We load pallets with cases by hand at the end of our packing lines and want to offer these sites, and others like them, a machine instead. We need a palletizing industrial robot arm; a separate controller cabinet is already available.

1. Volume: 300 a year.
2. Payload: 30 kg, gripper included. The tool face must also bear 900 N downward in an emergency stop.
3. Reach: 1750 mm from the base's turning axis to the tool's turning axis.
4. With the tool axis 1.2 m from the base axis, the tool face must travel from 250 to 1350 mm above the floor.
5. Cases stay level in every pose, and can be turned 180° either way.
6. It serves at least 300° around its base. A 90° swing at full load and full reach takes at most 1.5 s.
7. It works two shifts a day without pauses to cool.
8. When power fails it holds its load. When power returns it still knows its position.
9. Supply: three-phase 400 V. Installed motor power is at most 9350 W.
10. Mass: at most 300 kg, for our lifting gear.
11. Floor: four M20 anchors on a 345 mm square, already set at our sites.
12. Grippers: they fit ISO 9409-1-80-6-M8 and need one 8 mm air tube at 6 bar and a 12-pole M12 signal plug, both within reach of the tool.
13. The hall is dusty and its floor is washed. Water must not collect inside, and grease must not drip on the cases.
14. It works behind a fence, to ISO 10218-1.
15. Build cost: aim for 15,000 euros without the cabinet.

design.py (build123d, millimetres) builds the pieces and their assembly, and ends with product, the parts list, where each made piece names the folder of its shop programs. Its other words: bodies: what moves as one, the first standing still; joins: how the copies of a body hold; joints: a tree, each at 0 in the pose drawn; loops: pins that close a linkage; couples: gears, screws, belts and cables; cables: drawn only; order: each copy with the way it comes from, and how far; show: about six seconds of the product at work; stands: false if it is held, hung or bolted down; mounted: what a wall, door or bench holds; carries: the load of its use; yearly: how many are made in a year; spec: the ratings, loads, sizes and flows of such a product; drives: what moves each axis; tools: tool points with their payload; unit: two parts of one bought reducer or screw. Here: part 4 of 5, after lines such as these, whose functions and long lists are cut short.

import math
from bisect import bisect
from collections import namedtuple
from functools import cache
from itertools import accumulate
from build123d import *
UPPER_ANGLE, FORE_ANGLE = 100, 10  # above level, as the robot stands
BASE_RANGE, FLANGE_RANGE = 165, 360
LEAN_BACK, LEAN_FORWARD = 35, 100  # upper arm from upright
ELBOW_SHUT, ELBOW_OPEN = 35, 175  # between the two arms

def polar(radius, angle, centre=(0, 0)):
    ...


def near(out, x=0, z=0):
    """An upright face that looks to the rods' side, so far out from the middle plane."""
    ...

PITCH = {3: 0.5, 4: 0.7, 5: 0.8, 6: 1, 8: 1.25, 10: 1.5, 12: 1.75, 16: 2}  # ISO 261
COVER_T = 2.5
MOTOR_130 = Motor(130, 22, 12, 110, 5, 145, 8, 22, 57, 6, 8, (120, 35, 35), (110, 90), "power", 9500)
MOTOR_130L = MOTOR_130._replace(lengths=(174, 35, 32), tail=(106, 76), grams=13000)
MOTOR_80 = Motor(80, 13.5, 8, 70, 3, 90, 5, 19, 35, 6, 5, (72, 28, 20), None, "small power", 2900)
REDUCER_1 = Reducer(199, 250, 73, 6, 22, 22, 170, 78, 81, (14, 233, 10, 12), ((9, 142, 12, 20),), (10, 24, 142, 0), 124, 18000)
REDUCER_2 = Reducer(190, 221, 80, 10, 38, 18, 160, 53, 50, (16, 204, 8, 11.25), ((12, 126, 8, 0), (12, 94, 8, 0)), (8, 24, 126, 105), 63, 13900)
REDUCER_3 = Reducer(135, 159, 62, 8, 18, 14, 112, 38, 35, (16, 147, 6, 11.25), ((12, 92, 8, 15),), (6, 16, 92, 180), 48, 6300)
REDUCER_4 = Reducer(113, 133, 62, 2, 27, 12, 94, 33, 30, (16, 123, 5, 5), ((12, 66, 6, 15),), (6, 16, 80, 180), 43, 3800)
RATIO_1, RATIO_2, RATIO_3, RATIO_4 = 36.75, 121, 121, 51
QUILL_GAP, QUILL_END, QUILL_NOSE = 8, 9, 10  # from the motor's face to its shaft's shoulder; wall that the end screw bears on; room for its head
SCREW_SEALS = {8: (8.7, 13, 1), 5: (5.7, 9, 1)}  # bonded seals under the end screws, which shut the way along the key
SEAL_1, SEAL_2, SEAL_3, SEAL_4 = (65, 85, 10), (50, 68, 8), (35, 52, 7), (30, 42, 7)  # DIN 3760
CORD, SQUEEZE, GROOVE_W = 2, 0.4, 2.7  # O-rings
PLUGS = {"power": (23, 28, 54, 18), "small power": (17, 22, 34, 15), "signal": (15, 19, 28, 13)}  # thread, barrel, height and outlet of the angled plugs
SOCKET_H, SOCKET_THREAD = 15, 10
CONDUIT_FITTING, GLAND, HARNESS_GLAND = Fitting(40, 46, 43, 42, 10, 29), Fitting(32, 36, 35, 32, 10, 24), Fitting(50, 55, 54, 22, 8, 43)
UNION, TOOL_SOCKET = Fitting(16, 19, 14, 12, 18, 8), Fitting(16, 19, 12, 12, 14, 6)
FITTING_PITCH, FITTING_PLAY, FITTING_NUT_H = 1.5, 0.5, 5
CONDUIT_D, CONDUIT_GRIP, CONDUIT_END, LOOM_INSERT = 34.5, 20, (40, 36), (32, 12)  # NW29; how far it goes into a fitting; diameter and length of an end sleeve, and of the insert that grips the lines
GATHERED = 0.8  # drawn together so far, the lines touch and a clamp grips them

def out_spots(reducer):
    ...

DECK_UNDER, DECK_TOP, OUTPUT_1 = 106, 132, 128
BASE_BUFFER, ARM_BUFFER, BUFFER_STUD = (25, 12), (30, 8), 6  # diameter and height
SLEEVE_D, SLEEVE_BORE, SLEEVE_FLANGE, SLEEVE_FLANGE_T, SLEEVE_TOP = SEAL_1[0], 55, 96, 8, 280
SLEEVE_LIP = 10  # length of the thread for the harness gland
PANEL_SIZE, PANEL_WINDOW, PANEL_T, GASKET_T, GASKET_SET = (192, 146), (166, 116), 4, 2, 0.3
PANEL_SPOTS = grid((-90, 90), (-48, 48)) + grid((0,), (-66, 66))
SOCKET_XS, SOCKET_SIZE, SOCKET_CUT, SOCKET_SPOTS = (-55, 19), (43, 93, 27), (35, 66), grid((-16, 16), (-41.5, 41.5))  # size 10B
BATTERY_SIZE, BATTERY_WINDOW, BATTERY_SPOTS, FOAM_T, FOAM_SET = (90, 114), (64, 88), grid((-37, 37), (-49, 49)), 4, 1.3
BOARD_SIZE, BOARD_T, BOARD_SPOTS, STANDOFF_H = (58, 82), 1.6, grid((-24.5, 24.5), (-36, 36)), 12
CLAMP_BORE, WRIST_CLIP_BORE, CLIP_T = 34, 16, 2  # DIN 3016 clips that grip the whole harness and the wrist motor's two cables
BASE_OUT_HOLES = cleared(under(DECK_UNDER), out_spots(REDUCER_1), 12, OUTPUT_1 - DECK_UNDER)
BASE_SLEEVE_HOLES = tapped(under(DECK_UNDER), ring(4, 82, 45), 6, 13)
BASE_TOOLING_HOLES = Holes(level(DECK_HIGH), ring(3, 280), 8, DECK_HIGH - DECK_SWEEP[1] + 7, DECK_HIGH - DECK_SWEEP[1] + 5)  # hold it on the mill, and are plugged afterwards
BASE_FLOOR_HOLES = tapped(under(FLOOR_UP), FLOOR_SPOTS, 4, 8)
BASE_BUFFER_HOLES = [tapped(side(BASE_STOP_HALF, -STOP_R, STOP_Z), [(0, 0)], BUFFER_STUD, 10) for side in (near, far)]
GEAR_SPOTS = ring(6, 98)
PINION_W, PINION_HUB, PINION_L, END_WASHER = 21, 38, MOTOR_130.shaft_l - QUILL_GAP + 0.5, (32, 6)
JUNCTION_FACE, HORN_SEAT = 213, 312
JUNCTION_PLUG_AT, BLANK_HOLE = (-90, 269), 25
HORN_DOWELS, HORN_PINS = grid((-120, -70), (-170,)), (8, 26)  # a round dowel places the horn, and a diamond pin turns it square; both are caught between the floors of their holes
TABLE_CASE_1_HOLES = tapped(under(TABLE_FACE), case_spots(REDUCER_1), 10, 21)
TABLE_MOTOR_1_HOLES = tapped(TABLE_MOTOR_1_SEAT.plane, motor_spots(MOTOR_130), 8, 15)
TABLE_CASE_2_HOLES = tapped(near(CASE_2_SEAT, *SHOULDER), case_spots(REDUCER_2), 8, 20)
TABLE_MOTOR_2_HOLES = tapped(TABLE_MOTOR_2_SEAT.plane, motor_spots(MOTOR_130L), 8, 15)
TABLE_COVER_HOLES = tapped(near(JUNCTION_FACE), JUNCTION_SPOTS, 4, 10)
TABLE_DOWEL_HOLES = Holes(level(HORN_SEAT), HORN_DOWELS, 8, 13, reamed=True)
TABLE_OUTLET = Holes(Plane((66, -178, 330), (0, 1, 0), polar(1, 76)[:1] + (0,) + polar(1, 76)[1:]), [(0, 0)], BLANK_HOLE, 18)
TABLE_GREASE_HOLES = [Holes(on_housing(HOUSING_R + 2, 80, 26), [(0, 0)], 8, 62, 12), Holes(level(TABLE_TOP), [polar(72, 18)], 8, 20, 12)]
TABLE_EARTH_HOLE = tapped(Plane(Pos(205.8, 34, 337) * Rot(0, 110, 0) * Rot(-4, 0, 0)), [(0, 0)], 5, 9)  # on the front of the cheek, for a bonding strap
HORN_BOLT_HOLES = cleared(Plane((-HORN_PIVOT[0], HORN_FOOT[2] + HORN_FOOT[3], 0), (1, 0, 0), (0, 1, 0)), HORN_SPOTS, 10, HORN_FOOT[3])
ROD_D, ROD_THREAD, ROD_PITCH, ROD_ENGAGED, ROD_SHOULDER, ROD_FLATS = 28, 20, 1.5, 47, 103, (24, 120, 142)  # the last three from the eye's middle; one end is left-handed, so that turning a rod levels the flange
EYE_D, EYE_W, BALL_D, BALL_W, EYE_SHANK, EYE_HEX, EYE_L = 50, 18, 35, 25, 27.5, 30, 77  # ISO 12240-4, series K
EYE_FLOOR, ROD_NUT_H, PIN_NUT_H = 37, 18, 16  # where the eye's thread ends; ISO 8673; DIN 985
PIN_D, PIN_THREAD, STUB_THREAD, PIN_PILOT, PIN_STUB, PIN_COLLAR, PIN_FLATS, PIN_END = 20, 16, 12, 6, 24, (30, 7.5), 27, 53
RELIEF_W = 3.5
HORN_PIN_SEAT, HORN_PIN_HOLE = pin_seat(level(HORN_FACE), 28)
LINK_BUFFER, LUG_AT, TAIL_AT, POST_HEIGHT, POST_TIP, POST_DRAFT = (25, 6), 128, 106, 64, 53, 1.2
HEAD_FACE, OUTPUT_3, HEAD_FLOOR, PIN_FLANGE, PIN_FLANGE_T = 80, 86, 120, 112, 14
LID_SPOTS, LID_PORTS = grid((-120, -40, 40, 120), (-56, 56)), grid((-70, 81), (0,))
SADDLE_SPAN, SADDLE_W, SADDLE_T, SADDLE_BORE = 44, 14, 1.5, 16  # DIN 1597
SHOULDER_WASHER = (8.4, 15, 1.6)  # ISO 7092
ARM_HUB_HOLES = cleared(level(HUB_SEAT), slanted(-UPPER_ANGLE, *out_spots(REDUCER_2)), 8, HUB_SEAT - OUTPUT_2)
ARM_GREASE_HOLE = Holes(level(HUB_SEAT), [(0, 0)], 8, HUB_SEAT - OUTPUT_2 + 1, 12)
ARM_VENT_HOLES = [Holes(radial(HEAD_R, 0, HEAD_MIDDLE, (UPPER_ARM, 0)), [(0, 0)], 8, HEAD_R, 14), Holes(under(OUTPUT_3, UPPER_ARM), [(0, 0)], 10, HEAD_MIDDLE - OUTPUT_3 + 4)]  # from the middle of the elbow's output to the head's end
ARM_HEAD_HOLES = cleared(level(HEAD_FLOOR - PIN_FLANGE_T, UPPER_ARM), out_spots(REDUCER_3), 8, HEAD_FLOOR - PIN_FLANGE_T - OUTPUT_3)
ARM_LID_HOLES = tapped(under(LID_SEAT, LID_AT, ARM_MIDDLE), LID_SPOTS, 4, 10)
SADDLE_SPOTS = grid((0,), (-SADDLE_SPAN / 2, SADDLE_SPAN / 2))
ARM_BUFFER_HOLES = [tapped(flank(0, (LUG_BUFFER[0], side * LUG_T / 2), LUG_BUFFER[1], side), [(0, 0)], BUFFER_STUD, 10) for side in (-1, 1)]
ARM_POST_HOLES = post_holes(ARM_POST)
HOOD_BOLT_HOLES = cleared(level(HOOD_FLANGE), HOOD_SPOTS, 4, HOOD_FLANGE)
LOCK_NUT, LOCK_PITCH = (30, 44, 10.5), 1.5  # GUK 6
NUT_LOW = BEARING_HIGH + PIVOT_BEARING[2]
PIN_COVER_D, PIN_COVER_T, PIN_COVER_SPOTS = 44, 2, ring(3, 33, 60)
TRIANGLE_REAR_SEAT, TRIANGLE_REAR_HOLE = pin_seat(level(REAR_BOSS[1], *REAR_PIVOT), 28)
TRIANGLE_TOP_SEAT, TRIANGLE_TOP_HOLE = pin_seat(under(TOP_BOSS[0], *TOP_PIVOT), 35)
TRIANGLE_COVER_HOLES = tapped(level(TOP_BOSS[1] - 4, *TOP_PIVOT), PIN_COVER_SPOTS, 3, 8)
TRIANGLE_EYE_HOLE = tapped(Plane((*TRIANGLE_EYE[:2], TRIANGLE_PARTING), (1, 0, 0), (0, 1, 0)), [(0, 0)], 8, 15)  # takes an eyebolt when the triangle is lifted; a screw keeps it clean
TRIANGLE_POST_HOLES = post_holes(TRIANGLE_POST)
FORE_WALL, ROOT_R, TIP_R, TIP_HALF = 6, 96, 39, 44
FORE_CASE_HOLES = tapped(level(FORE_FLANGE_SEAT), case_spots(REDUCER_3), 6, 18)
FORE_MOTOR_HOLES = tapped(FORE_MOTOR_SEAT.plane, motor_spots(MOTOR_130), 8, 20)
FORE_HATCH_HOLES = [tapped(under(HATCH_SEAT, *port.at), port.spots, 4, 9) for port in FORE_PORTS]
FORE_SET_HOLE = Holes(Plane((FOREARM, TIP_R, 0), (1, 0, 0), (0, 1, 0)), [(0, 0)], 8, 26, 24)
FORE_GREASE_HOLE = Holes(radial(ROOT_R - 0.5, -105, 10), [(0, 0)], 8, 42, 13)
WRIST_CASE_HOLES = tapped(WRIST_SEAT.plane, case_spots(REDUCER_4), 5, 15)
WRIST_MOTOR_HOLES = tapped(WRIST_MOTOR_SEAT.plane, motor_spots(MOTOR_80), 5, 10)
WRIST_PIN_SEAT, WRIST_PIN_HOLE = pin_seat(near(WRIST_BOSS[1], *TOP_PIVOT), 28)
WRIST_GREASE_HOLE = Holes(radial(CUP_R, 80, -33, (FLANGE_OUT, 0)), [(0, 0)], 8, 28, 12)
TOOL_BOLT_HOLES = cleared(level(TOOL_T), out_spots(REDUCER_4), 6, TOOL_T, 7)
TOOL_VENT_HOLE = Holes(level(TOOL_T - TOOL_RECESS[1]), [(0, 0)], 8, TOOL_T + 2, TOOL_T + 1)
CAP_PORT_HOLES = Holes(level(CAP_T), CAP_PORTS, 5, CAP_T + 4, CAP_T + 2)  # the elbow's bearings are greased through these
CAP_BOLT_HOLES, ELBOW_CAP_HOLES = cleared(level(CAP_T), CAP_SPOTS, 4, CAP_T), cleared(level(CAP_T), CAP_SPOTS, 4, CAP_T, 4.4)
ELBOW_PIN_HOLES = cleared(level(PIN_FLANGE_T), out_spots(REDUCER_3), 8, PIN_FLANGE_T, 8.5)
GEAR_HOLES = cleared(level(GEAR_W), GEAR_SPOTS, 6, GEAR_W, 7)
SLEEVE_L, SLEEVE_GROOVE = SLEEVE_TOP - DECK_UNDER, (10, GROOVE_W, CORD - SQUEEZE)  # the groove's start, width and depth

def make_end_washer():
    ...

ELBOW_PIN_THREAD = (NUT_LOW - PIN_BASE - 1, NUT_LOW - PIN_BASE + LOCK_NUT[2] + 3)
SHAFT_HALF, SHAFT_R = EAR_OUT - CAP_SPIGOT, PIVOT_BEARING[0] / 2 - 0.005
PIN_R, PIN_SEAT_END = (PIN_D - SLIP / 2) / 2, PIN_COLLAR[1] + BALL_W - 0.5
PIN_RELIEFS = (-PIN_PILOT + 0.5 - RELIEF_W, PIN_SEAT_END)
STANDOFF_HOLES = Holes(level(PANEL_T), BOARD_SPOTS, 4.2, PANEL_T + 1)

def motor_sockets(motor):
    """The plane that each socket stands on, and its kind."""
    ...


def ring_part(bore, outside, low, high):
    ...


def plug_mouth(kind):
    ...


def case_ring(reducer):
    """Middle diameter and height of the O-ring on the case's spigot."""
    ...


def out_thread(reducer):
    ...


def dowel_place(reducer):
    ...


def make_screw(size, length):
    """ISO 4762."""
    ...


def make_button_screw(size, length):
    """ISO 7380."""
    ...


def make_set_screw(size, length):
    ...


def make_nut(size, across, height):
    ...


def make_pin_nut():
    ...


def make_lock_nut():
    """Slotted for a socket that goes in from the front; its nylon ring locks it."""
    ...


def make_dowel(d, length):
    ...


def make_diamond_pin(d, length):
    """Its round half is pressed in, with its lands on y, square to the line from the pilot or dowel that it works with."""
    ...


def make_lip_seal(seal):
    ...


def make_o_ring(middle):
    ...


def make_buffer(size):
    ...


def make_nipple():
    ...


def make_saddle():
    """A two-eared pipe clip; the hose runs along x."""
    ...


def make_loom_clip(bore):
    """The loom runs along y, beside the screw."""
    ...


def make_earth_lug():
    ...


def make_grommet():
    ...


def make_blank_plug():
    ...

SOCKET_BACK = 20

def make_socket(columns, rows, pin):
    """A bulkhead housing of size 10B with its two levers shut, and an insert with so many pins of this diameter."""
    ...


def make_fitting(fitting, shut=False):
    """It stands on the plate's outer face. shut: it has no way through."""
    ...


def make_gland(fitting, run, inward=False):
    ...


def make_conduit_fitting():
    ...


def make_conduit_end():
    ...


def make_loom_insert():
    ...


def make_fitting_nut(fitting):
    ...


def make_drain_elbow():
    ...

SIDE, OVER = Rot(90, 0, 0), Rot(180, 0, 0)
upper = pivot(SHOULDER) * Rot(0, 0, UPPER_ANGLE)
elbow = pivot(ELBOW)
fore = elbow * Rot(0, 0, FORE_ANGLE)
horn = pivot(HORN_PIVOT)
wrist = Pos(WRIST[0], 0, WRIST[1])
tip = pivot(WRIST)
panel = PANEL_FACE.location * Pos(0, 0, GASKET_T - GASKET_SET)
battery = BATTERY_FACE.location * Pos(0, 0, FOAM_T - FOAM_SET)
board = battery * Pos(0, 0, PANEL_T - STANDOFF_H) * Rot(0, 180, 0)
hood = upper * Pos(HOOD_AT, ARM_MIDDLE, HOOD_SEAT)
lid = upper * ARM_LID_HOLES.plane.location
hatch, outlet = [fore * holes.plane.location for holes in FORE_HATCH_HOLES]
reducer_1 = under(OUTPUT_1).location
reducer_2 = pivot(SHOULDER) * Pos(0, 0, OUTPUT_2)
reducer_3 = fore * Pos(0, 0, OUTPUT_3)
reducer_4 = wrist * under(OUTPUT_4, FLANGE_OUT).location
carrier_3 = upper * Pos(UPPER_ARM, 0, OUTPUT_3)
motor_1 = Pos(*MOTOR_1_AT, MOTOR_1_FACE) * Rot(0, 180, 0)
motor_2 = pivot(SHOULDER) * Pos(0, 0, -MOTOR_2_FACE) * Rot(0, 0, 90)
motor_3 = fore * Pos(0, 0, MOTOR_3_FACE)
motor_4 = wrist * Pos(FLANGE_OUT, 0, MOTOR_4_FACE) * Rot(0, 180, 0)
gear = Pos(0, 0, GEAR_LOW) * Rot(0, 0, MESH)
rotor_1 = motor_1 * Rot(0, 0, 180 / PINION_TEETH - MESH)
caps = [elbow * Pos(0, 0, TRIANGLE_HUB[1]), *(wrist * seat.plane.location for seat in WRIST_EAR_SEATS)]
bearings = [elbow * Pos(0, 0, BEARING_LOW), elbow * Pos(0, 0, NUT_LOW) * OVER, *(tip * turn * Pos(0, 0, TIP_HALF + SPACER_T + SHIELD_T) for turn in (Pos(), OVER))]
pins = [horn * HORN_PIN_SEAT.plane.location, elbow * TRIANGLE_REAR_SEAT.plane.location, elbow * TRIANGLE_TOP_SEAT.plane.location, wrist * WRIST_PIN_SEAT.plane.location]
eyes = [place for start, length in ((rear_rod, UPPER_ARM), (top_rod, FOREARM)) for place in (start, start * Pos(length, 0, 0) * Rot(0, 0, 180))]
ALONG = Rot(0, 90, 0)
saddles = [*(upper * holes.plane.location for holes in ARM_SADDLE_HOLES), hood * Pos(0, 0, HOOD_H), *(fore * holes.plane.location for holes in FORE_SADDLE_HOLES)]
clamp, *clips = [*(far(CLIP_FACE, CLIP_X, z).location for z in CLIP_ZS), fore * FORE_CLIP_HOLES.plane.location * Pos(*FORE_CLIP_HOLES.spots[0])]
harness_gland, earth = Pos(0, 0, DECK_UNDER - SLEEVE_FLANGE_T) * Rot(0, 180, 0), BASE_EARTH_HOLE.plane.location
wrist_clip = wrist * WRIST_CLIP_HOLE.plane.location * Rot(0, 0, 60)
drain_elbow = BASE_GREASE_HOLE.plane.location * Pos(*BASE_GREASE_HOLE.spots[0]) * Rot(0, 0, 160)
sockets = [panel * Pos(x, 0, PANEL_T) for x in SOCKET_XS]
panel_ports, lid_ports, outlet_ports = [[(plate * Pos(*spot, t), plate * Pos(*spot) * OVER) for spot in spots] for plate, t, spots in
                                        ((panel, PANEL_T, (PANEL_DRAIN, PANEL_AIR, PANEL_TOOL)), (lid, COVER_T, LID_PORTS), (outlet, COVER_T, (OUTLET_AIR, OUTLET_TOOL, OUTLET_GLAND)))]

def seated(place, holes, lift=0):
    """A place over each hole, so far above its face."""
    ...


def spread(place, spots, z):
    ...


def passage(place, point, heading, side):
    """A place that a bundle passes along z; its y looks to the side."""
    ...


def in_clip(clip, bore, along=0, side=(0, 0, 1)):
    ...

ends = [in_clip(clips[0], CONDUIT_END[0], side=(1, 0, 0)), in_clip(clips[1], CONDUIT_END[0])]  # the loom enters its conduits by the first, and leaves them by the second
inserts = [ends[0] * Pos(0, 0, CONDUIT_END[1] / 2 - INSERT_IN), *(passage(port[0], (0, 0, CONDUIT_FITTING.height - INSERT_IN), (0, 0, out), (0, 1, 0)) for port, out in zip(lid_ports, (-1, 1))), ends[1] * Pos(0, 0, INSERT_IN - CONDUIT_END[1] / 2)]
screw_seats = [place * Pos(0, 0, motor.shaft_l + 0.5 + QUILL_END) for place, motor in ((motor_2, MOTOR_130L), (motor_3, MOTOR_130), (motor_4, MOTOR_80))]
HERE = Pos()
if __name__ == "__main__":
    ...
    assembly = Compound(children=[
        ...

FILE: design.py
        motor_3 * Pos(0, 0, QUILL_GAP + 1) * make_lip_seal(SEAL_3),  # Elbow seal-1
        motor_4 * Pos(0, 0, QUILL_GAP + 1) * make_lip_seal(SEAL_4),  # Wrist seal-1
        Pos(0, 0, DECK_UNDER + SLEEVE_GROOVE[0] + SLEEVE_GROOVE[1] / 2) * make_o_ring(SLEEVE_D - CORD + SQUEEZE),  # Sleeve O-ring-1
        motor_1 * Pos(0, 0, (CORD - SQUEEZE) / 2) * make_o_ring(MOTOR_130.spigot + CORD),  # Motor O-ring-1
        reducer_1 * Pos(0, 0, case_ring(REDUCER_1)[1]) * make_o_ring(case_ring(REDUCER_1)[0]),  # Base case O-ring-1
        reducer_2 * Pos(0, 0, case_ring(REDUCER_2)[1]) * make_o_ring(case_ring(REDUCER_2)[0]),  # Shoulder case O-ring-1
        reducer_3 * Pos(0, 0, case_ring(REDUCER_3)[1]) * make_o_ring(case_ring(REDUCER_3)[0]),  # Elbow case O-ring-1
        reducer_4 * Pos(0, 0, case_ring(REDUCER_4)[1]) * make_o_ring(case_ring(REDUCER_4)[0]),  # Wrist case O-ring-1
        reducer_1 * Pos(0, 0, (SQUEEZE - CORD) / 2) * make_o_ring(REDUCER_1.face_ring),  # Base face O-ring-1
        reducer_2 * Pos(0, 0, (SQUEEZE - CORD) / 2) * make_o_ring(REDUCER_2.face_ring),  # Shoulder face O-ring-1
        reducer_3 * Pos(0, 0, (SQUEEZE - CORD) / 2) * make_o_ring(REDUCER_3.face_ring),  # Elbow face O-ring-1
        reducer_4 * Pos(0, 0, (SQUEEZE - CORD) / 2) * make_o_ring(REDUCER_4.face_ring),  # Wrist face O-ring-1
        # fittings
        sockets[0] * make_socket(3, 4, 4),  # Bulkhead socket-1
        sockets[1] * make_socket(6, 7, 1.6),  # Signal socket-1
        panel_ports[0][0] * make_fitting(UNION, shut=True),  # Drain union-1
        *[port[0] * make_fitting(UNION) for port in (panel_ports[1], outlet_ports[0])],  # Air union
        panel_ports[2][0] * make_fitting(TOOL_SOCKET, shut=True),  # Tool inlet-1
        outlet_ports[1][0] * make_fitting(TOOL_SOCKET, shut=True),  # Tool socket-1
        *[port[1] * make_fitting_nut(UNION) for port in panel_ports + outlet_ports[:2]],  # Union nut
        harness_gland * make_gland(HARNESS_GLAND, "harness", inward=True),  # Harness gland-1
        outlet_ports[2][0] * make_gland(GLAND, "wrist"),  # Cable gland-1
        outlet_ports[2][1] * make_fitting_nut(GLAND),  # Gland nut-1
        *[port[0] * make_conduit_fitting() for port in lid_ports],  # Conduit fitting
        *[port[1] * make_fitting_nut(CONDUIT_FITTING) for port in lid_ports],  # Conduit nut
        *[place * make_conduit_end() for place in (ends[0], ends[1] * OVER)],  # Conduit end
        *[place * make_loom_insert() for place in inserts],  # Loom insert
        drain_elbow * make_drain_elbow(),  # Drain elbow-1
        *[place * make_buffer(BASE_BUFFER) for holes in BASE_BUFFER_HOLES for place in seated(HERE, holes)],  # Base buffer
        *[place * make_buffer(ARM_BUFFER) for holes in ARM_BUFFER_HOLES for place in seated(upper, holes)],  # Arm buffer
        *[place * make_buffer(LINK_BUFFER) for at, post in ((upper, ARM_POST_HOLES), (elbow, TRIANGLE_POST_HOLES)) for holes in post for place in seated(at, holes)],  # Link buffer
        *[place * make_nipple() for at, holes in ((HERE, TABLE_GREASE_HOLES[0]), (HERE, TABLE_GREASE_HOLES[1]), (upper, ARM_GREASE_HOLE), (fore, FORE_GREASE_HOLE), (wrist, WRIST_GREASE_HOLE)) for place in seated(at, holes)],  # Grease nipple
        *[place * make_set_screw(8, 8) for place in seated(upper, ARM_VENT_HOLES[0], -2) + seated(reducer_4, TOOL_VENT_HOLE)],  # Vent plug
        *[place * make_set_screw(8, 8) for place in seated(HERE, BASE_TOOLING_HOLES)],  # Deck plug
        *[place * make_set_screw(5, 6) for place in seated(caps[0], CAP_PORT_HOLES)],  # Cap plug
        *[place * make_saddle() for place in saddles],  # Hose saddle
        *[place * make_loom_clip(CONDUIT_END[0]) for place in clips],  # Loom clip
        clamp * make_loom_clip(CLAMP_BORE),  # Harness clamp-1
        wrist_clip * make_loom_clip(WRIST_CLIP_BORE),  # Wrist clip-1
        earth * make_earth_lug(),  # Earth lug-1
        hatch * make_grommet(),  # Grommet-1
        *[place * make_blank_plug() for place in (near(JUNCTION_FACE + COVER_T, *JUNCTION_PLUG_AT).location, TABLE_OUTLET.plane.location)],  # Blank plug
        *[place * OVER * ring_part(3, 4.2, 0, STANDOFF_H) for place in seated(battery, STANDOFF_HOLES)],  # Standoff
        # fasteners
        *[place * make_screw(12, 40) for place in seated(HERE, BASE_OUT_HOLES)],  # Base output screw
        *[place * make_screw(10, 40) for place in seated(HERE, TABLE_CASE_1_HOLES, REDUCER_1.flange_t)],  # Base case screw
        *[place * make_screw(6, 18) for place in seated(HERE, BASE_SLEEVE_HOLES, SLEEVE_FLANGE_T)],  # Sleeve screw
        *[place * make_screw(6, 20) for place in seated(gear, GEAR_HOLES, -GEAR_HOLES.sink[1])],  # Gear screw
        *[place * make_screw(8, 25) for place in seated(HERE, TABLE_MOTOR_1_HOLES, MOTOR_130.flange)],  # Base motor screw
        rotor_1 * Pos(0, 0, QUILL_GAP + PINION_L) * make_end_washer(),  # End washer-1
        rotor_1 * Pos(0, 0, QUILL_GAP + PINION_L + END_WASHER[1]) * make_screw(8, 20),  # Pinion screw-1
        *[place * ring_part(*SCREW_SEALS[8][:2], 0, SCREW_SEALS[8][2]) for place in screw_seats[:2]],  # Input washer
        *[place * Pos(0, 0, SCREW_SEALS[8][2]) * make_screw(8, 25) for place in screw_seats[:2]],  # Input screw
        screw_seats[2] * ring_part(*SCREW_SEALS[5][:2], 0, SCREW_SEALS[5][2]),  # Wrist input washer-1
        screw_seats[2] * Pos(0, 0, SCREW_SEALS[5][2]) * make_screw(5, 20),  # Wrist input screw-1
        *[place * make_screw(8, 35) for place in seated(HERE, TABLE_CASE_2_HOLES, REDUCER_2.flange_t)],  # Shoulder case screw
        *[place * ring_part(*SHOULDER_WASHER[:2], 0, SHOULDER_WASHER[2]) for place in seated(upper, ARM_HUB_HOLES)],  # Shoulder washer
        *[place * make_screw(8, 60) for place in seated(upper, ARM_HUB_HOLES, SHOULDER_WASHER[2])],  # Shoulder output screw
        *[place * make_screw(8, 25) for place in seated(HERE, TABLE_MOTOR_2_HOLES, MOTOR_130L.flange)],  # Shoulder motor screw
        *[place * make_screw(6, 30) for place in seated(fore, FORE_CASE_HOLES, REDUCER_3.flange_t)],  # Elbow case screw
        *[place * make_screw(8, 40) for place in seated(upper, ARM_HEAD_HOLES, PIN_FLANGE_T - ELBOW_PIN_HOLES.sink[1])],  # Elbow output screw
        *[place * make_screw(8, 30) for place in seated(fore, FORE_MOTOR_HOLES, MOTOR_130.flange)],  # Elbow motor screw
        *[place * make_screw(5, 25) for place in seated(wrist, WRIST_CASE_HOLES, REDUCER_4.flange_t)],  # Wrist case screw
        *[place * make_screw(5, 16) for place in seated(wrist, WRIST_MOTOR_HOLES, MOTOR_80.flange)],  # Wrist motor screw

        *[place * make_screw(6, 20) for place in seated(reducer_4, TOOL_BOLT_HOLES, -TOOL_BOLT_HOLES.sink[1])],  # Flange screw
        *[place * make_screw(4, 12) for place in seated(caps[0], ELBOW_CAP_HOLES, -ELBOW_CAP_HOLES.sink[1])],  # Cap screw
        *[place * make_screw(4, 16) for cap in caps[1:] for place in seated(cap, CAP_BOLT_HOLES)],  # Wrist cap screw
        *[place * make_screw(10, 55) for place in seated(horn, HORN_BOLT_HOLES)],  # Horn screw
        seated(HERE, TABLE_DOWEL_HOLES, -HORN_PINS[1] / 2)[0] * make_dowel(*HORN_PINS),  # Horn dowel-1
        seated(HERE, TABLE_DOWEL_HOLES, -HORN_PINS[1] / 2)[1] * make_diamond_pin(*HORN_PINS),  # Horn diamond pin-1
        reducer_1 * dowel_place(REDUCER_1) * make_diamond_pin(*REDUCER_1.dowel[:2]),  # Base dowel-1
        reducer_2 * dowel_place(REDUCER_2) * make_diamond_pin(*REDUCER_2.dowel[:2]),  # Shoulder dowel-1
        carrier_3 * dowel_place(REDUCER_3) * make_diamond_pin(*REDUCER_3.dowel[:2]),  # Elbow dowel-1
        reducer_4 * dowel_place(REDUCER_4) * make_diamond_pin(*REDUCER_4.dowel[:2]),  # Wrist dowel-1
        elbow * Pos(0, 0, NUT_LOW) * make_lock_nut(),  # Lock nut-1
        *[place * make_set_screw(8, 20) for place in seated(fore, FORE_SET_HOLE, SHAFT_R + 20 - TIP_R)],  # Shaft set screw
        *[place * Pos(0, 0, PIN_COLLAR[1] + BALL_W) * ring_part(17, 30, 0, 3) for place in pins],  # Pin washer
        *[place * Pos(0, 0, PIN_COLLAR[1] + BALL_W + 3) * make_pin_nut() for place in pins],  # Pin nut
        *[place * ALONG * Pos(0, 0, EYE_L) * make_nut(ROD_THREAD, EYE_HEX, ROD_NUT_H) for place in eyes[::2]],  # Rod nut
        *[place * ALONG * Pos(0, 0, EYE_L) * make_nut(ROD_THREAD, EYE_HEX, ROD_NUT_H) for place in eyes[1::2]],  # Left rod nut
        *[place * make_screw(5, 12) for place in spread(panel, PANEL_SPOTS, PANEL_T)],  # Plate screw
        *[place * make_screw(4, 8) for socket in sockets for place in spread(socket, SOCKET_SPOTS, 4)],  # Socket screw
        *[place * make_screw(3, 6) for place in spread(board, BOARD_SPOTS, BOARD_T)],  # Board screw
        *[place * make_screw(4, 14) for place in spread(battery, BATTERY_SPOTS, PANEL_T)],  # Battery screw
        *[place * make_button_screw(4, 8) for place in seated(HERE, BASE_FLOOR_HOLES, COVER_T)],  # Floor screw
        *[place * make_screw(8, 12) for place in seated(elbow, TRIANGLE_EYE_HOLE)],  # Triangle screw
        *[place * make_button_screw(5, 6) for place in seated(HERE, TABLE_EARTH_HOLE)],  # Column screw
        *[place * make_screw(4, 10) for place in seated(HERE, TABLE_COVER_HOLES, COVER_T)],  # Junction screw
        *[place * make_button_screw(4, 10) for place in seated(upper, ARM_LID_HOLES, COVER_T)],  # Lid screw
        *[place * make_button_screw(4, 10) for holes in FORE_HATCH_HOLES for place in seated(fore, holes, COVER_T)],  # Hatch screw
        *[place * make_button_screw(4, 10) for place in seated(hood, HOOD_BOLT_HOLES)],  # Hood screw
        *[place * make_button_screw(3, 8) for place in seated(elbow, TRIANGLE_COVER_HOLES, PIN_COVER_T)],  # Pin cover screw
        *[place * make_screw(5, 10) for saddle in saddles for place in spread(saddle, SADDLE_SPOTS, SADDLE_T)],  # Saddle screw
        *[clip * Pos(0, 0, CLIP_T) * make_screw(6, 12) for clip in (*clips, clamp, wrist_clip)],  # Clip screw
        earth * Pos(0, 0, 1) * make_screw(6, 10),  # Earth screw-1
    ])


# ================================================================ the product
WHITE, GREY, BLACK, STEEL = "#f1f1f3 paint", "#66708a paint", "#1d1d20 paint", "steel"


def made(folder, material, finish):
    return {"folder": folder, "material": material, "finish": finish}


def bought(name, finish, material, grams, threads=None):
    return {"bought": name, "finish": finish, "material": material, "grams": round(grams, 1), **({"threads": threads} if threads else {})}


def thread(male, d, start, end, pitch=None):
    return {"male": male, "d": d, "pitch": pitch or PITCH[d], "from": list(start), "to": list(end)}


def servo(size, motor, name):
    sockets = [thread(True, PLUGS[kind][0], plane.offset(SOCKET_H).origin, plane.offset(SOCKET_H - SOCKET_THREAD).origin, 1) for plane, kind in motor_sockets(motor)]
    end = [thread(False, motor.end_screw, (0, 0, motor.shaft_l), (0, 0, motor.shaft_l - 2.5 * motor.end_screw))]
    parts = {"frame": (BLACK, "aluminium", 0.272, sockets), "stator": ("copper", "steel", 0.38, None), "rotor": (STEEL, "steel", 0.21, end), "brake": ("blackened steel", "steel", 0.11, None),
             "encoder": ("green plastic", "PC", 0.007, None), "front bearing": (STEEL, "steel", 0.016, None), "rear bearing": (STEEL, "steel", 0.005, None)}
    return {f"Servo {size} {part}": bought(name, finish, material, share * motor.grams, threads) for part, (finish, material, share, threads) in parts.items()}


def cycloidal(joint, reducer, name, finish, input_threads=None):
    out = [thread(False, reducer.out_bolts[0][2], (x, y, 0), (x, y, -out_thread(reducer))) for x, y in out_spots(reducer)]
    parts = {"case": (finish, 0.359, None), "carrier": (finish, 0.355, out), "input": (STEEL, 0.045, input_threads), "disc": (STEEL, 0.075, None), "crank": (STEEL, 0.009, None), "bearing": (STEEL, 0.032, None)}
    return {f"{joint} reducer {part}": bought(name, colour, "steel", share * reducer.grams, threads) for part, (colour, share, threads) in parts.items()}


def rod_end(name, hand):
    sold_as = f"maintenance-free rod end bearing ISO 12240-4 series K, bore 20, female M20x1.5 {hand}-hand"
    return {name: bought(sold_as, WHITE, "steel", 270, [thread(False, ROD_THREAD, (EYE_L, 0, 0), (EYE_FLOOR, 0, 0), ROD_PITCH)]), f"{name} ball": bought(sold_as, STEEL, "steel", 90)}


def bulkhead(name, fitting, finish, material, grams):
    return bought(f"{name}, M{fitting.thread}x{FITTING_PITCH}", finish, material, grams, [thread(True, fitting.thread, (0, 0, 0), (0, 0, -fitting.inside), FITTING_PITCH)])


def bulkhead_nut(fitting, finish, material, grams):
    return bought(f"lock nut for fittings, M{fitting.thread}x{FITTING_PITCH}", finish, material, grams, [thread(False, fitting.thread, (0, 0, 0), (0, 0, FITTING_NUT_H), FITTING_PITCH)])


def motor_plug(name, kind, grams):
    return bought(f"keyed, screened, angled {name}", BLACK, "zinc", grams, [thread(False, PLUGS[kind][0], (0, 0, 0), (0, 0, SOCKET_THREAD + 1), 1)])


def o_ring(middle):
    return {"bought": f"O-ring {middle - CORD:.0f} x {CORD} NBR 70", "finish": "black rubber", "material": "rubber NBR", "grams": max(1, round(middle / 80))}


def lip_seal(seal):
    return bought("shaft seal DIN 3760 A {} x {} x {} NBR".format(*seal), "black rubber", "rubber NBR", seal[1] / 3)


def diamond_pin(d, length):
    return bought(f"hardened diamond locating pin {d} x {length}, shank p6", STEEL, "steel", 0.0049 * d * d * length)


def bonded_seal(size, grams):
    return bought("bonded seal for M{}, {} x {} x {}, steel with an NBR lip".format(size, *SCREW_SEALS[size]), "zinc steel", "steel", grams)


BASE_REDUCER = f"hollow cycloidal reducer, size 100C, {RATIO_1}:1, 980 N m, with its input gear on a ball bearing 61815"
REDUCERS = {"Base": REDUCER_1, "Shoulder": REDUCER_2, "Elbow": REDUCER_3, "Wrist": REDUCER_4}
STUD = [thread(True, BUFFER_STUD, (0, 0, 0), (0, 0, -8))]
SCREWS = {"Base output screw": "ISO4762 M12x40", "Base case screw": "ISO4762 M10x40", "Sleeve screw": "ISO4762 M6x18", "Gear screw": "ISO4762 M6x20", "Base motor screw": "ISO4762 M8x25",
          "Pinion screw": "ISO4762 M8x20", "Input screw": "ISO4762 M8x25", "Wrist input screw": "ISO4762 M5x20", "Shoulder case screw": "ISO4762 M8x35", "Shoulder output screw": "ISO4762 M8x60",
          "Shoulder motor screw": "ISO4762 M8x25", "Elbow case screw": "ISO4762 M6x30", "Elbow output screw": "ISO4762 M8x40", "Elbow motor screw": "ISO4762 M8x30", "Wrist case screw": "ISO4762 M5x25",
          "Wrist motor screw": "ISO4762 M5x16", "Flange screw": "ISO4762 M6x20", "Cap screw": "ISO4762 M4x12", "Wrist cap screw": "ISO4762 M4x16", "Horn screw": "ISO4762 M10x55", "Horn dowel": "ISO2338 {}x{}".format(*HORN_PINS), "Shaft set screw": "ISO4026 M8x20",
          "Pin washer": "ISO7089 M16", "Rod nut": "ISO4032 M20x1.5", "Plate screw": "ISO4762 M5x12", "Socket screw": "ISO4762 M4x8", "Board screw": "ISO4762 M3x6",
          "Junction screw": "ISO4762 M4x10", "Lid screw": "ISO7380 M4x10", "Hatch screw": "ISO7380 M4x10", "Hood screw": "ISO7380 M4x10", "Pin cover screw": "ISO7380 M3x8", "Saddle screw": "ISO4762 M5x10",
          "Clip screw": "ISO4762 M6x12", "Earth screw": "ISO4762 M6x10", "Standoff": f"STANDOFF M3x{STANDOFF_H}", "Battery screw": "ISO4762 M4x14", "Floor screw": "ISO7380 M4x8",
          "Triangle screw": "ISO4762 M8x12", "Column screw": "ISO7380 M5x6", "Cap plug": "ISO4026 M5x6"}
# The screws of the reducers are of class 12.9, tightened to 9, 15.6, 37, 73 and 128 N m from M5 to M12.
# At the shoulder each then pulls 24 kN: with a friction of 0.15 the arm slips at 4750 N m, against a peak of 3060, and its dowel takes over.
SCREWS |= {name: f"{size} 12.9" for name, size in SCREWS.items() if name.endswith(("output screw", "case screw", "Flange screw"))}
SCREW_FINISHES = {**dict.fromkeys(("Shoulder output screw", "Elbow case screw", "Horn screw", "Pin washer", "Rod nut", "Saddle screw", "Hood screw", "Junction screw", "Lid screw", "Hatch screw", "Triangle screw", "Column screw"), WHITE),
                  **dict.fromkeys(("Wrist case screw", "Elbow output screw"), "zinc flake steel"),
                  **dict.fromkeys(("Cap screw", "Wrist cap screw", "Pin cover screw", "Plate screw", "Socket screw", "Battery screw", "Floor screw"), "zinc steel")}

# The A356 castings come from the foundry heat-treated to T6. The triangle carries a stop, so it is of EN-GJS-600-10. Screws, studs and rod pins go in with thread locker.
pieces = {
    "Base": made("base", "cast iron", GREY),
    "Turntable": made("turntable", "cast iron", WHITE),
    "Horn": made("horn", "cast iron", WHITE),
    "Upper arm": made("upper_arm", "aluminium A356", WHITE),
    "Cable hood": made("cable_hood", "aluminium A356", WHITE),
    "Triangle": made("triangle", "ductile iron", WHITE),
    "Forearm": made("forearm", "aluminium A356", WHITE),
    "Wrist housing": made("wrist_housing", "aluminium A356", WHITE),
    "Cable sleeve": {**made("cable_sleeve", "steel C45", "blackened steel"), "threads": [thread(False, HARNESS_GLAND.thread, (0, 0, -SLEEVE_FLANGE_T), (0, 0, SLEEVE_LIP - SLEEVE_FLANGE_T), FITTING_PITCH)]},
    "Cable bush": made("cable_bush", "acetal (POM)", "black plastic"),
    "Centre gear": made("centre_gear", "case-hardening steel 16MnCr5", STEEL),
    "Pinion": made("pinion", "case-hardening steel 16MnCr5", STEEL),
    "Elbow pin": {**made("elbow_pin", "alloy steel 42CrMo4", WHITE), "threads": [thread(True, LOCK_NUT[0], (0, 0, ELBOW_PIN_THREAD[1]), (0, 0, ELBOW_PIN_THREAD[0] + 1), LOCK_PITCH)]},
    "Wrist shaft": made("wrist_shaft", "alloy steel 42CrMo4", STEEL),
    "Spacer": made("spacer", "steel C45", "blackened steel"),
    "End washer": made("end_washer", "steel C45", "blackened steel"),
    "Bearing cap": made("bearing_cap", "aluminium 6061-T6", WHITE),
    "Elbow cap": made("elbow_cap", "aluminium 6061-T6", WHITE),
    "Rod pin": {**made("rod_pin", "alloy steel 42CrMo4", "zinc steel"), "threads": [thread(True, STUB_THREAD, (0, 0, -PIN_STUB), (0, 0, PIN_RELIEFS[0])), thread(True, PIN_THREAD, (0, 0, PIN_END), (0, 0, PIN_SEAT_END + RELIEF_W))]},
    "Rear rod": made("rear_rod", "steel C45", WHITE),
    "Top rod": made("top_rod", "steel C45", WHITE),
    "Tool flange": made("tool_flange", "steel C45", "nickel steel"),
    "Connector plate": made("connector_plate", "steel DC01", GREY),
    "Gasket": made("gasket", "rubber NBR", "black rubber"),
    "Battery board": made("battery_board", "FR4", "green plastic"),
    "Battery cover": made("battery_cover", "steel DC01", GREY),
    "Battery gasket": made("battery_gasket", "foam", "black rubber"),
    "Floor cover": made("floor_cover", "aluminium 5052-H32", "aluminium"),
    "Junction cover": made("junction_cover", "aluminium 5052-H32", WHITE),
    "Arm lid": made("arm_lid", "aluminium 5052-H32", WHITE),
    "Hatch": made("hatch", "aluminium 5052-H32", WHITE),
    "Outlet plate": made("outlet_plate", "aluminium 5052-H32", WHITE),
    "Pin cover": made("pin_cover", "aluminium 5052-H32", WHITE),
    **servo(130, MOTOR_130, "AC servo motor, frame 130, 400 V 2.4 kW, 7.7 N m at 3000 rpm, with oil seal, 24 V brake of 12 N m and safety-rated absolute encoder"),
    **servo("130L", MOTOR_130L, "AC servo motor, frame 130 long, 400 V 3.8 kW, 15 N m at 2500 rpm, 3200 rpm at most, with oil seal, 24 V brake of 20 N m and safety-rated absolute encoder"),
    **servo(80, MOTOR_80, "AC servo motor, frame 80, 400 V 750 W, 2.4 N m at 3000 rpm, with oil seal, 24 V brake and safety-rated absolute encoder"),
    **cycloidal("Base", REDUCER_1, BASE_REDUCER, "blackened steel", [thread(False, 6, (x, y, 0), (x, y, -13)) for x, y in GEAR_SPOTS]),
    "Input bearing inner ring": bought(BASE_REDUCER, STEEL, "steel", 70),
    "Input bearing outer ring": bought(BASE_REDUCER, STEEL, "steel", 80),
    **cycloidal("Shoulder", REDUCER_2, f"cycloidal reducer, size 125N, {RATIO_2}:1, 1225 N m", WHITE),
    **cycloidal("Elbow", REDUCER_3, f"cycloidal reducer, size 42N, {RATIO_3}:1, 412 N m", WHITE),
    **cycloidal("Wrist", REDUCER_4, f"cycloidal reducer, size 25N, {RATIO_4}:1, 245 N m", BLACK),
    # No plug that carries 400 V goes onto a socket that carries 5 V: their threads differ.
    "Power plug": motor_plug("motor plug M23, 6 poles, 630 V 30 A", "power", 120),
    "Wrist plug": motor_plug("motor plug M17, 7 poles, 630 V 14 A", "small power", 60),
    "Small plug": motor_plug("encoder plug M15, 12 poles, 63 V 5 A", "signal", 40),
    "Pivot bearing cone": bought("tapered roller bearing 32007, 35 x 62 x 18", STEEL, "steel", 140),
    "Pivot bearing cup": bought("tapered roller bearing 32007, 35 x 62 x 18", STEEL, "steel", 85),
    "Gear bearing inner ring": bought("ball bearing 61815, 75 x 95 x 10", STEEL, "steel", 70),
    "Gear bearing outer ring": bought("ball bearing 61815, 75 x 95 x 10", STEEL, "steel", 80),
    **rod_end("Rod end", "right"), **rod_end("Left rod end", "left"),
    "Left rod nut": bought("nut ISO 8673 M20x1.5, left-hand", WHITE, "steel", 64, [thread(False, ROD_THREAD, (0, 0, 0), (0, 0, ROD_NUT_H), ROD_PITCH)]),
    "Pin nut": bought("nylon-insert nut DIN 985 M16", WHITE, "steel", 32, [thread(False, PIN_THREAD, (0, 0, 0), (0, 0, PIN_NUT_H))]),
    **{f"{joint} dowel": diamond_pin(*reducer.dowel[:2]) for joint, reducer in REDUCERS.items()}, "Horn diamond pin": diamond_pin(*HORN_PINS),
    "Shoulder washer": bought("hardened washer ISO 7092 M8, 300 HV", WHITE, "steel", 1.5),
    "Input washer": bonded_seal(8, 0.5), "Wrist input washer": bonded_seal(5, 0.3),
    "Bearing shield": bought("Nilos ring 32007 XAV", "zinc steel", "steel", 4),
    "Shim": bought("shim ring DIN 988 50 x 62, 0.2 to 0.8 as measured", STEEL, "steel", 4),
    "Sleeve seal": lip_seal(SEAL_1), "Shoulder seal": lip_seal(SEAL_2), "Elbow seal": lip_seal(SEAL_3), "Wrist seal": lip_seal(SEAL_4),
    "Sleeve O-ring": o_ring(SLEEVE_D - CORD), "Motor O-ring": o_ring(MOTOR_130.spigot + CORD),
    **{f"{joint} case O-ring": o_ring(case_ring(reducer)[0]) for joint, reducer in REDUCERS.items()},
    **{f"{joint} face O-ring": o_ring(reducer.face_ring) for joint, reducer in REDUCERS.items()},
    "Bulkhead socket": bought("heavy-duty bulkhead socket, size 10B with two levers, power insert of 12 poles and earth, 500 V 40 A", "grey paint", "aluminium", 230),
    "Signal socket": bought("screened heavy-duty bulkhead socket, size 10B with two levers and coding pins, signal insert of 42 poles, 250 V 10 A", "grey paint", "aluminium", 210),
    "Tool inlet": bulkhead("panel plug M12, A-coded, 12 poles, 30 V 1.5 A", TOOL_SOCKET, "nickel steel", "brass", 18),
    "Tool socket": bulkhead("panel socket M12, A-coded, 12 poles, 30 V 1.5 A", TOOL_SOCKET, "nickel steel", "brass", 18),
    "Air union": bulkhead("push-in bulkhead union for 8 mm tube, 10 bar", UNION, "nickel steel", "brass", 28),
    "Drain union": bulkhead("push-in bulkhead union for 8 mm tube, with its blanking plug", UNION, "nickel steel", "brass", 30),
    "Union nut": bulkhead_nut(UNION, "nickel steel", "brass", 5),
    "Drain elbow": bought("push-in swivel elbow for 8 mm tube, M8 x 1.25 taper", "nickel steel", "brass", 20, [thread(True, 8, (0, 0, 0), (0, 0, -8))]),
    "Harness gland": bulkhead("low multi-cable gland IP67 with strain relief, its insert pierced for eleven lines", HARNESS_GLAND, "nickel steel", "brass", 190),
    "Cable gland": bulkhead("cable gland with an insert for cables of 10 and 6 mm", GLAND, "black plastic", "PA6", 26),
    "Gland nut": bulkhead_nut(GLAND, "black plastic", "PA6", 4),
    "Conduit fitting": bulkhead("fitting for corrugated conduit NW29, with a seat for an insert", CONDUIT_FITTING, "black plastic", "PA6", 40),
    "Conduit nut": bulkhead_nut(CONDUIT_FITTING, "black plastic", "PA6", 6),
    "Conduit end": bought("end sleeve for corrugated conduit NW29, with a seat for an insert", "black plastic", "PA6", 16),
    "Loom insert": bought("sealing and strain-relief insert for a seat of {} x {}, pierced for six lines".format(*LOOM_INSERT), "black rubber", "rubber NBR", 7),
    "Base buffer": bought("polyurethane buffer {} x {} with M6 stud".format(*BASE_BUFFER), "black rubber", "TPU", 14, STUD),
    "Arm buffer": bought("polyurethane buffer {} x {} with M6 stud".format(*ARM_BUFFER), "#ece8dc plastic", "TPU", 15, STUD),
    "Link buffer": bought("polyurethane buffer {} x {} with M6 stud".format(*LINK_BUFFER), "#ece8dc plastic", "TPU", 10, STUD),
    # Grease goes in at a nipple on the motor's side of each reducer, through it, and out at its output: by the drain tube (axis 1), the hub's nipple (2), or a vent plug (3 and 4), opened for that.
    "Grease nipple": bought("grease nipple DIN 71412 A, M8 x 1.25 taper", "zinc steel", "steel", 5, [thread(True, 8, (0, 0, 0), (0, 0, -8))]),
    "Vent plug": bought("socket screw plug M8 x 8, coated with sealant", "zinc steel", "steel", 2, [thread(True, 8, (0, 0, 0), (0, 0, -8))]),
    "Deck plug": bought("socket screw plug M8 x 8, coated with sealant", "zinc steel", "steel", 2, [thread(True, 8, (0, 0, 0), (0, 0, -8))]),
    "Hose saddle": bought("pipe saddle DIN 1597, 16", WHITE, "steel", 14),
    "Loom clip": bought(f"cushioned P-clip DIN 3016, {CONDUIT_END[0]}", "zinc steel", "steel", 27),
    "Harness clamp": bought(f"cushioned P-clip DIN 3016, {CLAMP_BORE}, as a cable clamp", "zinc steel", "steel", 24),
    "Wrist clip": bought(f"cushioned P-clip DIN 3016, {WRIST_CLIP_BORE}, as a cable clamp", "zinc steel", "steel", 11),
    "Earth lug": bought("toothed ring terminal M6 for 2.5 mm2", "tin copper", "copper", 2),
    "Grommet": bought("multi-cable grommet for a 32 hole, pierced for four lines", "black rubber", "rubber EPDM", 7),
    "Blank plug": bought("blanking plug for a 25 hole", "#f1f1f3 plastic", "TPE", 3),
    "Lock nut": bought("self-locking bearing nut GUK 6 with nylon insert, M30x1.5", "zinc steel", "steel", 50, [thread(False, LOCK_NUT[0], (0, 0, 0), (0, 0, LOCK_NUT[2]), LOCK_PITCH)]),
    **{name: {"bought": size, **({"finish": SCREW_FINISHES[name]} if name in SCREW_FINISHES else {})} for name, size in SCREWS.items()},
}
for name, holes in (("Horn", [HORN_PIN_HOLE]), ("Triangle", [TRIANGLE_REAR_HOLE, TRIANGLE_TOP_HOLE]), ("Wrist housing", [WRIST_PIN_HOLE])):
    pieces[name]["threads"] = [thread(False, h.d, h.plane.offset(-PIN_PILOT - 1).origin, h.plane.offset(-min(h.thread, 24)).origin) for h in holes]


def each(name, *numbers):
    """Copies by number; one number alone is a count."""
    return [f"{name}-{k}" for k in (range(1, numbers[0] + 1) if len(numbers) == 1 else range(numbers[0], numbers[1] + 1))]


def one(*names, k=1):
    return [f"{name}-{k}" for name in names]


def stator_side(size, k=1):
    return one(*(f"Servo {size} {part}" for part in ("frame", "stator", "brake", "encoder", "front bearing", "rear bearing")), k=k)


def case_side(joint):
    return one(f"{joint} reducer case") + each(f"{joint} reducer bearing", 2)


def carrier_side(joint):
    return one(f"{joint} reducer carrier") + each(f"{joint} reducer disc", 2) + each(f"{joint} reducer crank", 3)


def pinned(k):
    return one("Rod pin", "Pin washer", "Pin nut", k=k) + one("Rod end ball" if k % 2 else "Left rod end ball", k=(k + 1) // 2)


ROD_FITTINGS = ("Rod end", "Left rod end", "Rod nut", "Left rod nut")
bodies = {
    "base": one("Base"),
    "turntable": one("Turntable", "Horn", "Junction cover", "Sleeve seal", "Shoulder seal", "Gear bearing outer ring", "Base case O-ring", "Shoulder case O-ring", "Motor O-ring", "Loom clip", "Clip screw", "Column screw") + stator_side(130) + stator_side("130L")
    + case_side("Base") + case_side("Shoulder") + pinned(1) + each("Base case screw", 14) + each("Shoulder case screw", 16) + each("Base motor screw", 4) + each("Shoulder motor screw", 4) + each("Horn screw", 4)
    + one("Horn dowel", "Horn diamond pin") + each("Junction screw", 6) + each("Blank plug", 2) + each("Grease nipple", 2) + each("Power plug", 2) + each("Small plug", 2) + one("Harness clamp", "Conduit end", "Loom insert") + ["Clip screw-3"],
    "centre gear": one("Centre gear", "Base reducer input", "Gear bearing inner ring", "Input bearing inner ring") + each("Gear screw", 6),
    "base rotor": one("Servo 130 rotor", "Pinion", "End washer", "Pinion screw"),
    "upper arm": one("Upper arm", "Cable hood", "Arm lid", "Elbow pin", "Lock nut", "Shoulder face O-ring", "Elbow face O-ring") + ["Grease nipple-3"] + carrier_side("Shoulder") + carrier_side("Elbow") + each("Shoulder output screw", 24)
    + each("Elbow output screw", 12) + each("Pivot bearing cone", 2) + each("Lid screw", 8) + each("Hood screw", 4) + each("Hose saddle", 3) + each("Saddle screw", 6) + each("Arm buffer", 2) + each("Link buffer", 2)
    + each("Shoulder washer", 24) + one("Bearing shield", "Vent plug", "Shoulder dowel", "Elbow dowel") + each("Conduit fitting", 2) + each("Conduit nut", 2) + each("Loom insert", 2, 3),
    "shoulder rotor": one("Servo 130L rotor", "Shoulder reducer input", "Input washer", "Input screw"),
    "forearm": one("Forearm", "Wrist shaft", "Shaft set screw", "Elbow seal", "Elbow case O-ring") + ["Grease nipple-4", "Loom clip-2", "Clip screw-2", "Power plug-3", "Small plug-3"] + stator_side(130, 2) + case_side("Elbow")
    + each("Elbow case screw", 16) + each("Elbow motor screw", 4) + each("Spacer", 2) + each("Bearing shield", 2, 3) + each("Pivot bearing cone", 3, 4) + each("Hatch screw", 8) + each("Hose saddle", 4, 5) + each("Saddle screw", 7, 10)
    + one("Hatch", "Grommet", "Outlet plate", "Tool socket", "Cable gland", "Gland nut") + ["Air union-2", "Conduit end-2", "Loom insert-4"] + each("Union nut", 4, 5),
    "elbow rotor": ["Servo 130 rotor-2", "Elbow reducer input-1", "Input washer-2", "Input screw-2"],
    "triangle": one("Triangle", "Elbow cap", "Pin cover", "Triangle screw") + each("Link buffer", 3, 4) + each("Cap plug", 2) + each("Pivot bearing cup", 2) + each("Cap screw", 6) + each("Pin cover screw", 3) + pinned(2) + pinned(3),
    "rear rod": one("Rear rod", *ROD_FITTINGS),
    "top rod": one("Top rod") + one(*ROD_FITTINGS, k=2),
    "wrist": one("Wrist housing", "Wrist seal", "Wrist case O-ring", "Wrist plug", "Wrist clip") + stator_side(80) + case_side("Wrist") + pinned(4) + each("Wrist case screw", 16) + each("Wrist motor screw", 4) + each("Bearing cap", 2)
    + each("Wrist cap screw", 12) + each("Pivot bearing cup", 3, 4) + each("Shim", 2) + ["Small plug-4", "Grease nipple-5", "Clip screw-4"],
    "flange": one("Tool flange", "Wrist face O-ring", "Wrist dowel") + ["Vent plug-2"] + carrier_side("Wrist") + each("Flange screw", 12),
    "wrist rotor": one("Servo 80 rotor", "Wrist reducer input", "Wrist input washer", "Wrist input screw"),
}

UP, DOWN, NEAR, FAR = [0, 0, 1], [0, 0, -1], [0, -1, 0], [0, 1, 0]


def hinge(name, on, moves, place, axis, **more):
    return {"name": name, "type": "hinge", "on": on, "moves": moves, "at": list(place.position), "axis": axis, **more}


def way(place, direction=(0, 0, 1)):
    """A direction of a placed piece, in the robot's frame."""
    return [round(v, 5) for v in (place * Pos(*direction)).position - place.position]


ELBOW_NOW = 180 - UPPER_ANGLE + FORE_ANGLE
# Buffers stand just beyond both ends of axes 1, 2 and 3. Two more on the triangle stop the forearm 18 degrees short of the top parallelogram's upper dead centre and 23 short of its lower one,
# whatever the shoulder's angle; so axis 3 has its whole range only with the shoulder part way forward, and the controller keeps to the same limits.
# The limiting device is the cabinet's safety-rated axis limit (ISO 10218-1, PL d): it reads both channels of each encoder, keeps every axis and the forearm's angle a braking distance inside these ranges, and cuts the drives and drops the brakes if not.
# Full reach has the elbow at 171 degrees. Past 165 it opens at 10 degrees a second at most, which the limit watches too, so that the last 4 degrees are enough for a stop within 0.3 s.
# An axis that has lost its zero runs at 250 mm/s and rated torque at most, which is about 20 MPa at most on a buffer. A brake is released only with its link in a sling and its motor's windings shorted, so that the link can only creep.
# The buffers end such an overrun, and are not meant for a hit at full speed. The robot works behind a fence.
joints = [
    hinge("axis 1", "base", "turntable", reducer_1, UP, range=[-BASE_RANGE, BASE_RANGE]),
    hinge("axis 2", "turntable", "upper arm", reducer_2, FAR, range=[UPPER_ANGLE - 90 - LEAN_BACK, UPPER_ANGLE - 90 + LEAN_FORWARD]),
    hinge("axis 3", "upper arm", "forearm", reducer_3, NEAR, range=[ELBOW_SHUT - ELBOW_NOW, ELBOW_OPEN - ELBOW_NOW]),
    hinge("axis 4", "wrist", "flange", reducer_4, UP, range=[-FLANGE_RANGE, FLANGE_RANGE]),
    hinge("triangle pivot", "upper arm", "triangle", bearings[0], NEAR),
    hinge("wrist pivot", "forearm", "wrist", tip, NEAR),
    hinge("rear rod foot", "turntable", "rear rod", eyes[0], NEAR),
    hinge("top rod root", "triangle", "top rod", eyes[2], NEAR),
    hinge("centre gear", "turntable", "centre gear", gear, UP),
    hinge("base rotor", "turntable", "base rotor", motor_1, UP),
    hinge("shoulder rotor", "turntable", "shoulder rotor", motor_2, FAR),
    hinge("elbow rotor", "forearm", "elbow rotor", motor_3, NEAR),
    hinge("wrist rotor", "wrist", "wrist rotor", motor_4, UP),
]


# ---------------------------------------------------------------- harness
def mark(body, place, point, direction):
    return [body, [round(v, 2) for v in (place * Pos(*point)).position], way(place, Vector(*direction).normalized())]


def into(body, plug, kind):
    return mark(body, plug, plug_mouth(kind), (-1, 0, 0))


def station(body, place, point, heading, side, spread=1):
    """Where a bundle passes, and which way; spread: how far apart its lines lie, against their places in an insert."""
    return body, passage(place, point, heading, side), spread


def follow(stations, spot=(0, 0)):
    return [mark(body, place, (*polar(spread * spot[0], spot[1]), 0), UP) for body, place, spread in stations]


def through_port(body, port, fitting, out):
    """Both ends of a fitting, going out of its plate (1) or into it (-1)."""
    return [station(body, port[0], (0, 0, z), (0, 0, out), FAR) for z in (-fitting.inside, fitting.height)[::out]]


def through_end(body, end):
    return [(body, end * Pos(0, 0, side * CONDUIT_END[1] / 2), 1) for side in (-1, 1)]


# Axis 1: the harness lies still in the base, and is gripped and sealed by the gland under the sleeve. From there it rises nearly straight, with 5 mm of slack, to its clamp behind the shoulder.
# That is 485 mm free to twist: 340 degrees a metre at the end of the range, and the cables are sold for 360.
RISE, GLAND_MOUTH = 48, harness_gland.position.Z - HARNESS_GLAND.height
HARNESS = [station("base", HERE, (-RISE, 0, GLAND_MOUTH - RISE), (1, 0, 0), FAR), *(station("base", HERE, (0, 0, z), UP, FAR) for z in (GLAND_MOUTH, DECK_UNDER)),
           *(station("turntable", HERE, point, heading, FAR, GATHERED) for point, heading in (((0, 2, SLEEVE_TOP), (0, 0.04, 1)), ((-5, 14, 400), (-0.05, 0.15, 1)), ((-9, 27, 480), (-0.02, 0.1, 1)))),
           ("turntable", in_clip(clamp, CLAMP_BORE, 8), GATHERED)]
# Axes 2 and 3: the loom crosses each in a loop of corrugated conduit NW29, with an insert at both ends that grips and seals the lines.
# The shoulder's loop is 820 long and the elbow's 620; neither need bend tighter than a radius of 100 anywhere in the range.
START, END = through_end("turntable", ends[0]), through_end("forearm", ends[1])
ARM_IN, ARM_OUT = through_port("upper arm", lid_ports[0], CONDUIT_FITTING, -1), through_port("upper arm", lid_ports[1], CONDUIT_FITTING, 1)
SHOULDER_LOOP = [START[1], station("turntable", HERE, (-55, 10, 818), (-0.57, 0.06, 0.82), (0.8, -0.2, 0.6)), station("turntable", HERE, (-128, 84, 895), (-0.33, 0.93, 0.17), (0.5, 0, 0.9)),
                 station("upper arm", HERE, (-115, 203, 853), (0.51, 0.53, -0.68), (0.4, 0.5, 0.7)), station("upper arm", HERE, (-25, 192, 764), (0.64, -0.64, -0.43), (0.8, 0.6, 0.3)),
                 station("upper arm", HERE, (39, 77, 764), (0.35, -0.84, 0.41), (0.9, 0.4, 0.2)), ARM_IN[0]]
ELBOW_LOOP = [ARM_OUT[1], station("upper arm", HERE, (-2, 91, 913), (-0.62, 0.77, -0.16), (0.8, 0.6, -0.1)), station("upper arm", HERE, (-115, 163, 967), (-0.62, 0.04, 0.78), (0.3, 0.9, 0.2)),
              station("forearm", HERE, (-144, 105, 1098), (0.27, -0.63, 0.73), (0.1, 0.8, 0.6)), END[0]]
U_BEND = 44
U_TURN = [station("upper arm", lid, (x + side * U_BEND, 0, COVER_T - CONDUIT_FITTING.inside - U_BEND), (1, 0, 0), FAR) for (x, _), side in zip(LID_PORTS, (1, -1))]
LOOM = [START[0], *SHOULDER_LOOP, ARM_IN[1], *U_TURN, ARM_OUT[0], *ELBOW_LOOP, END[1]]
# Over the elbow motor, in at the hatch and along the forearm.
FORE_RUN = [station("forearm", fore, (-35, 90, -50), (1, 0, 0), (0, -1, 1)), station("forearm", fore, (105, 72, -92), (1, -0.4, -0.3), NEAR),
            *(station("forearm", hatch, point, heading, FAR) for point, heading in (((-45, 0, 48), (1, 0, 0)), ((0, 0, 3), DOWN), ((45, 0, -42), (1, 0, 0)))), station("forearm", outlet, (-80, 0, -61), (1, 0, 0), FAR)]
# The wrist's pivot: a loop of 450 stands out from the gland to the clip. Its radius is 80 or more through the whole range, and over 100 where the robot picks.
WRIST_LOOP = [*through_port("forearm", outlet_ports[2], GLAND, 1),
              station("forearm", HERE, (513, 171, 1386), (0.23, 0.97, -0.03), (0.2, -0.1, -1)), station("forearm", HERE, (566, 233, 1371), (0.9, 0.33, -0.29), (-0.1, -0.5, -0.9)),
              station("wrist", HERE, (653, 210, 1340), (0.64, -0.73, -0.23), (-0.7, -0.4, -0.6)), station("wrist", HERE, (693, 134, 1342), (0.53, -0.79, 0.31), (-0.6, -0.6, -0.5)),
              *(("wrist", in_clip(wrist_clip, WRIST_CLIP_BORE, along, DOWN), GATHERED) for along in (-8, 8))]


def laid(line, colour, start, end):
    runs = [follow(stations, spot) for stations, spot in zip((HARNESS, LOOM, FORE_RUN, WRIST_LOOP), line[1:]) if spot]
    return cable(line.d, colour, [start, *(point for run in runs for point in run), *end])


def from_socket(k, x, y):
    return mark("base", sockets[k], (x, y, -SOCKET_BACK), DOWN)


def behind(body, port, fitting, out):
    """The inner end of a fitting."""
    return mark(body, port[0], (0, 0, -fitting.inside), (0, 0, out))


def cable(d, colour, through):
    return {"d": d, "finish": f"{colour} rubber", "through": through}
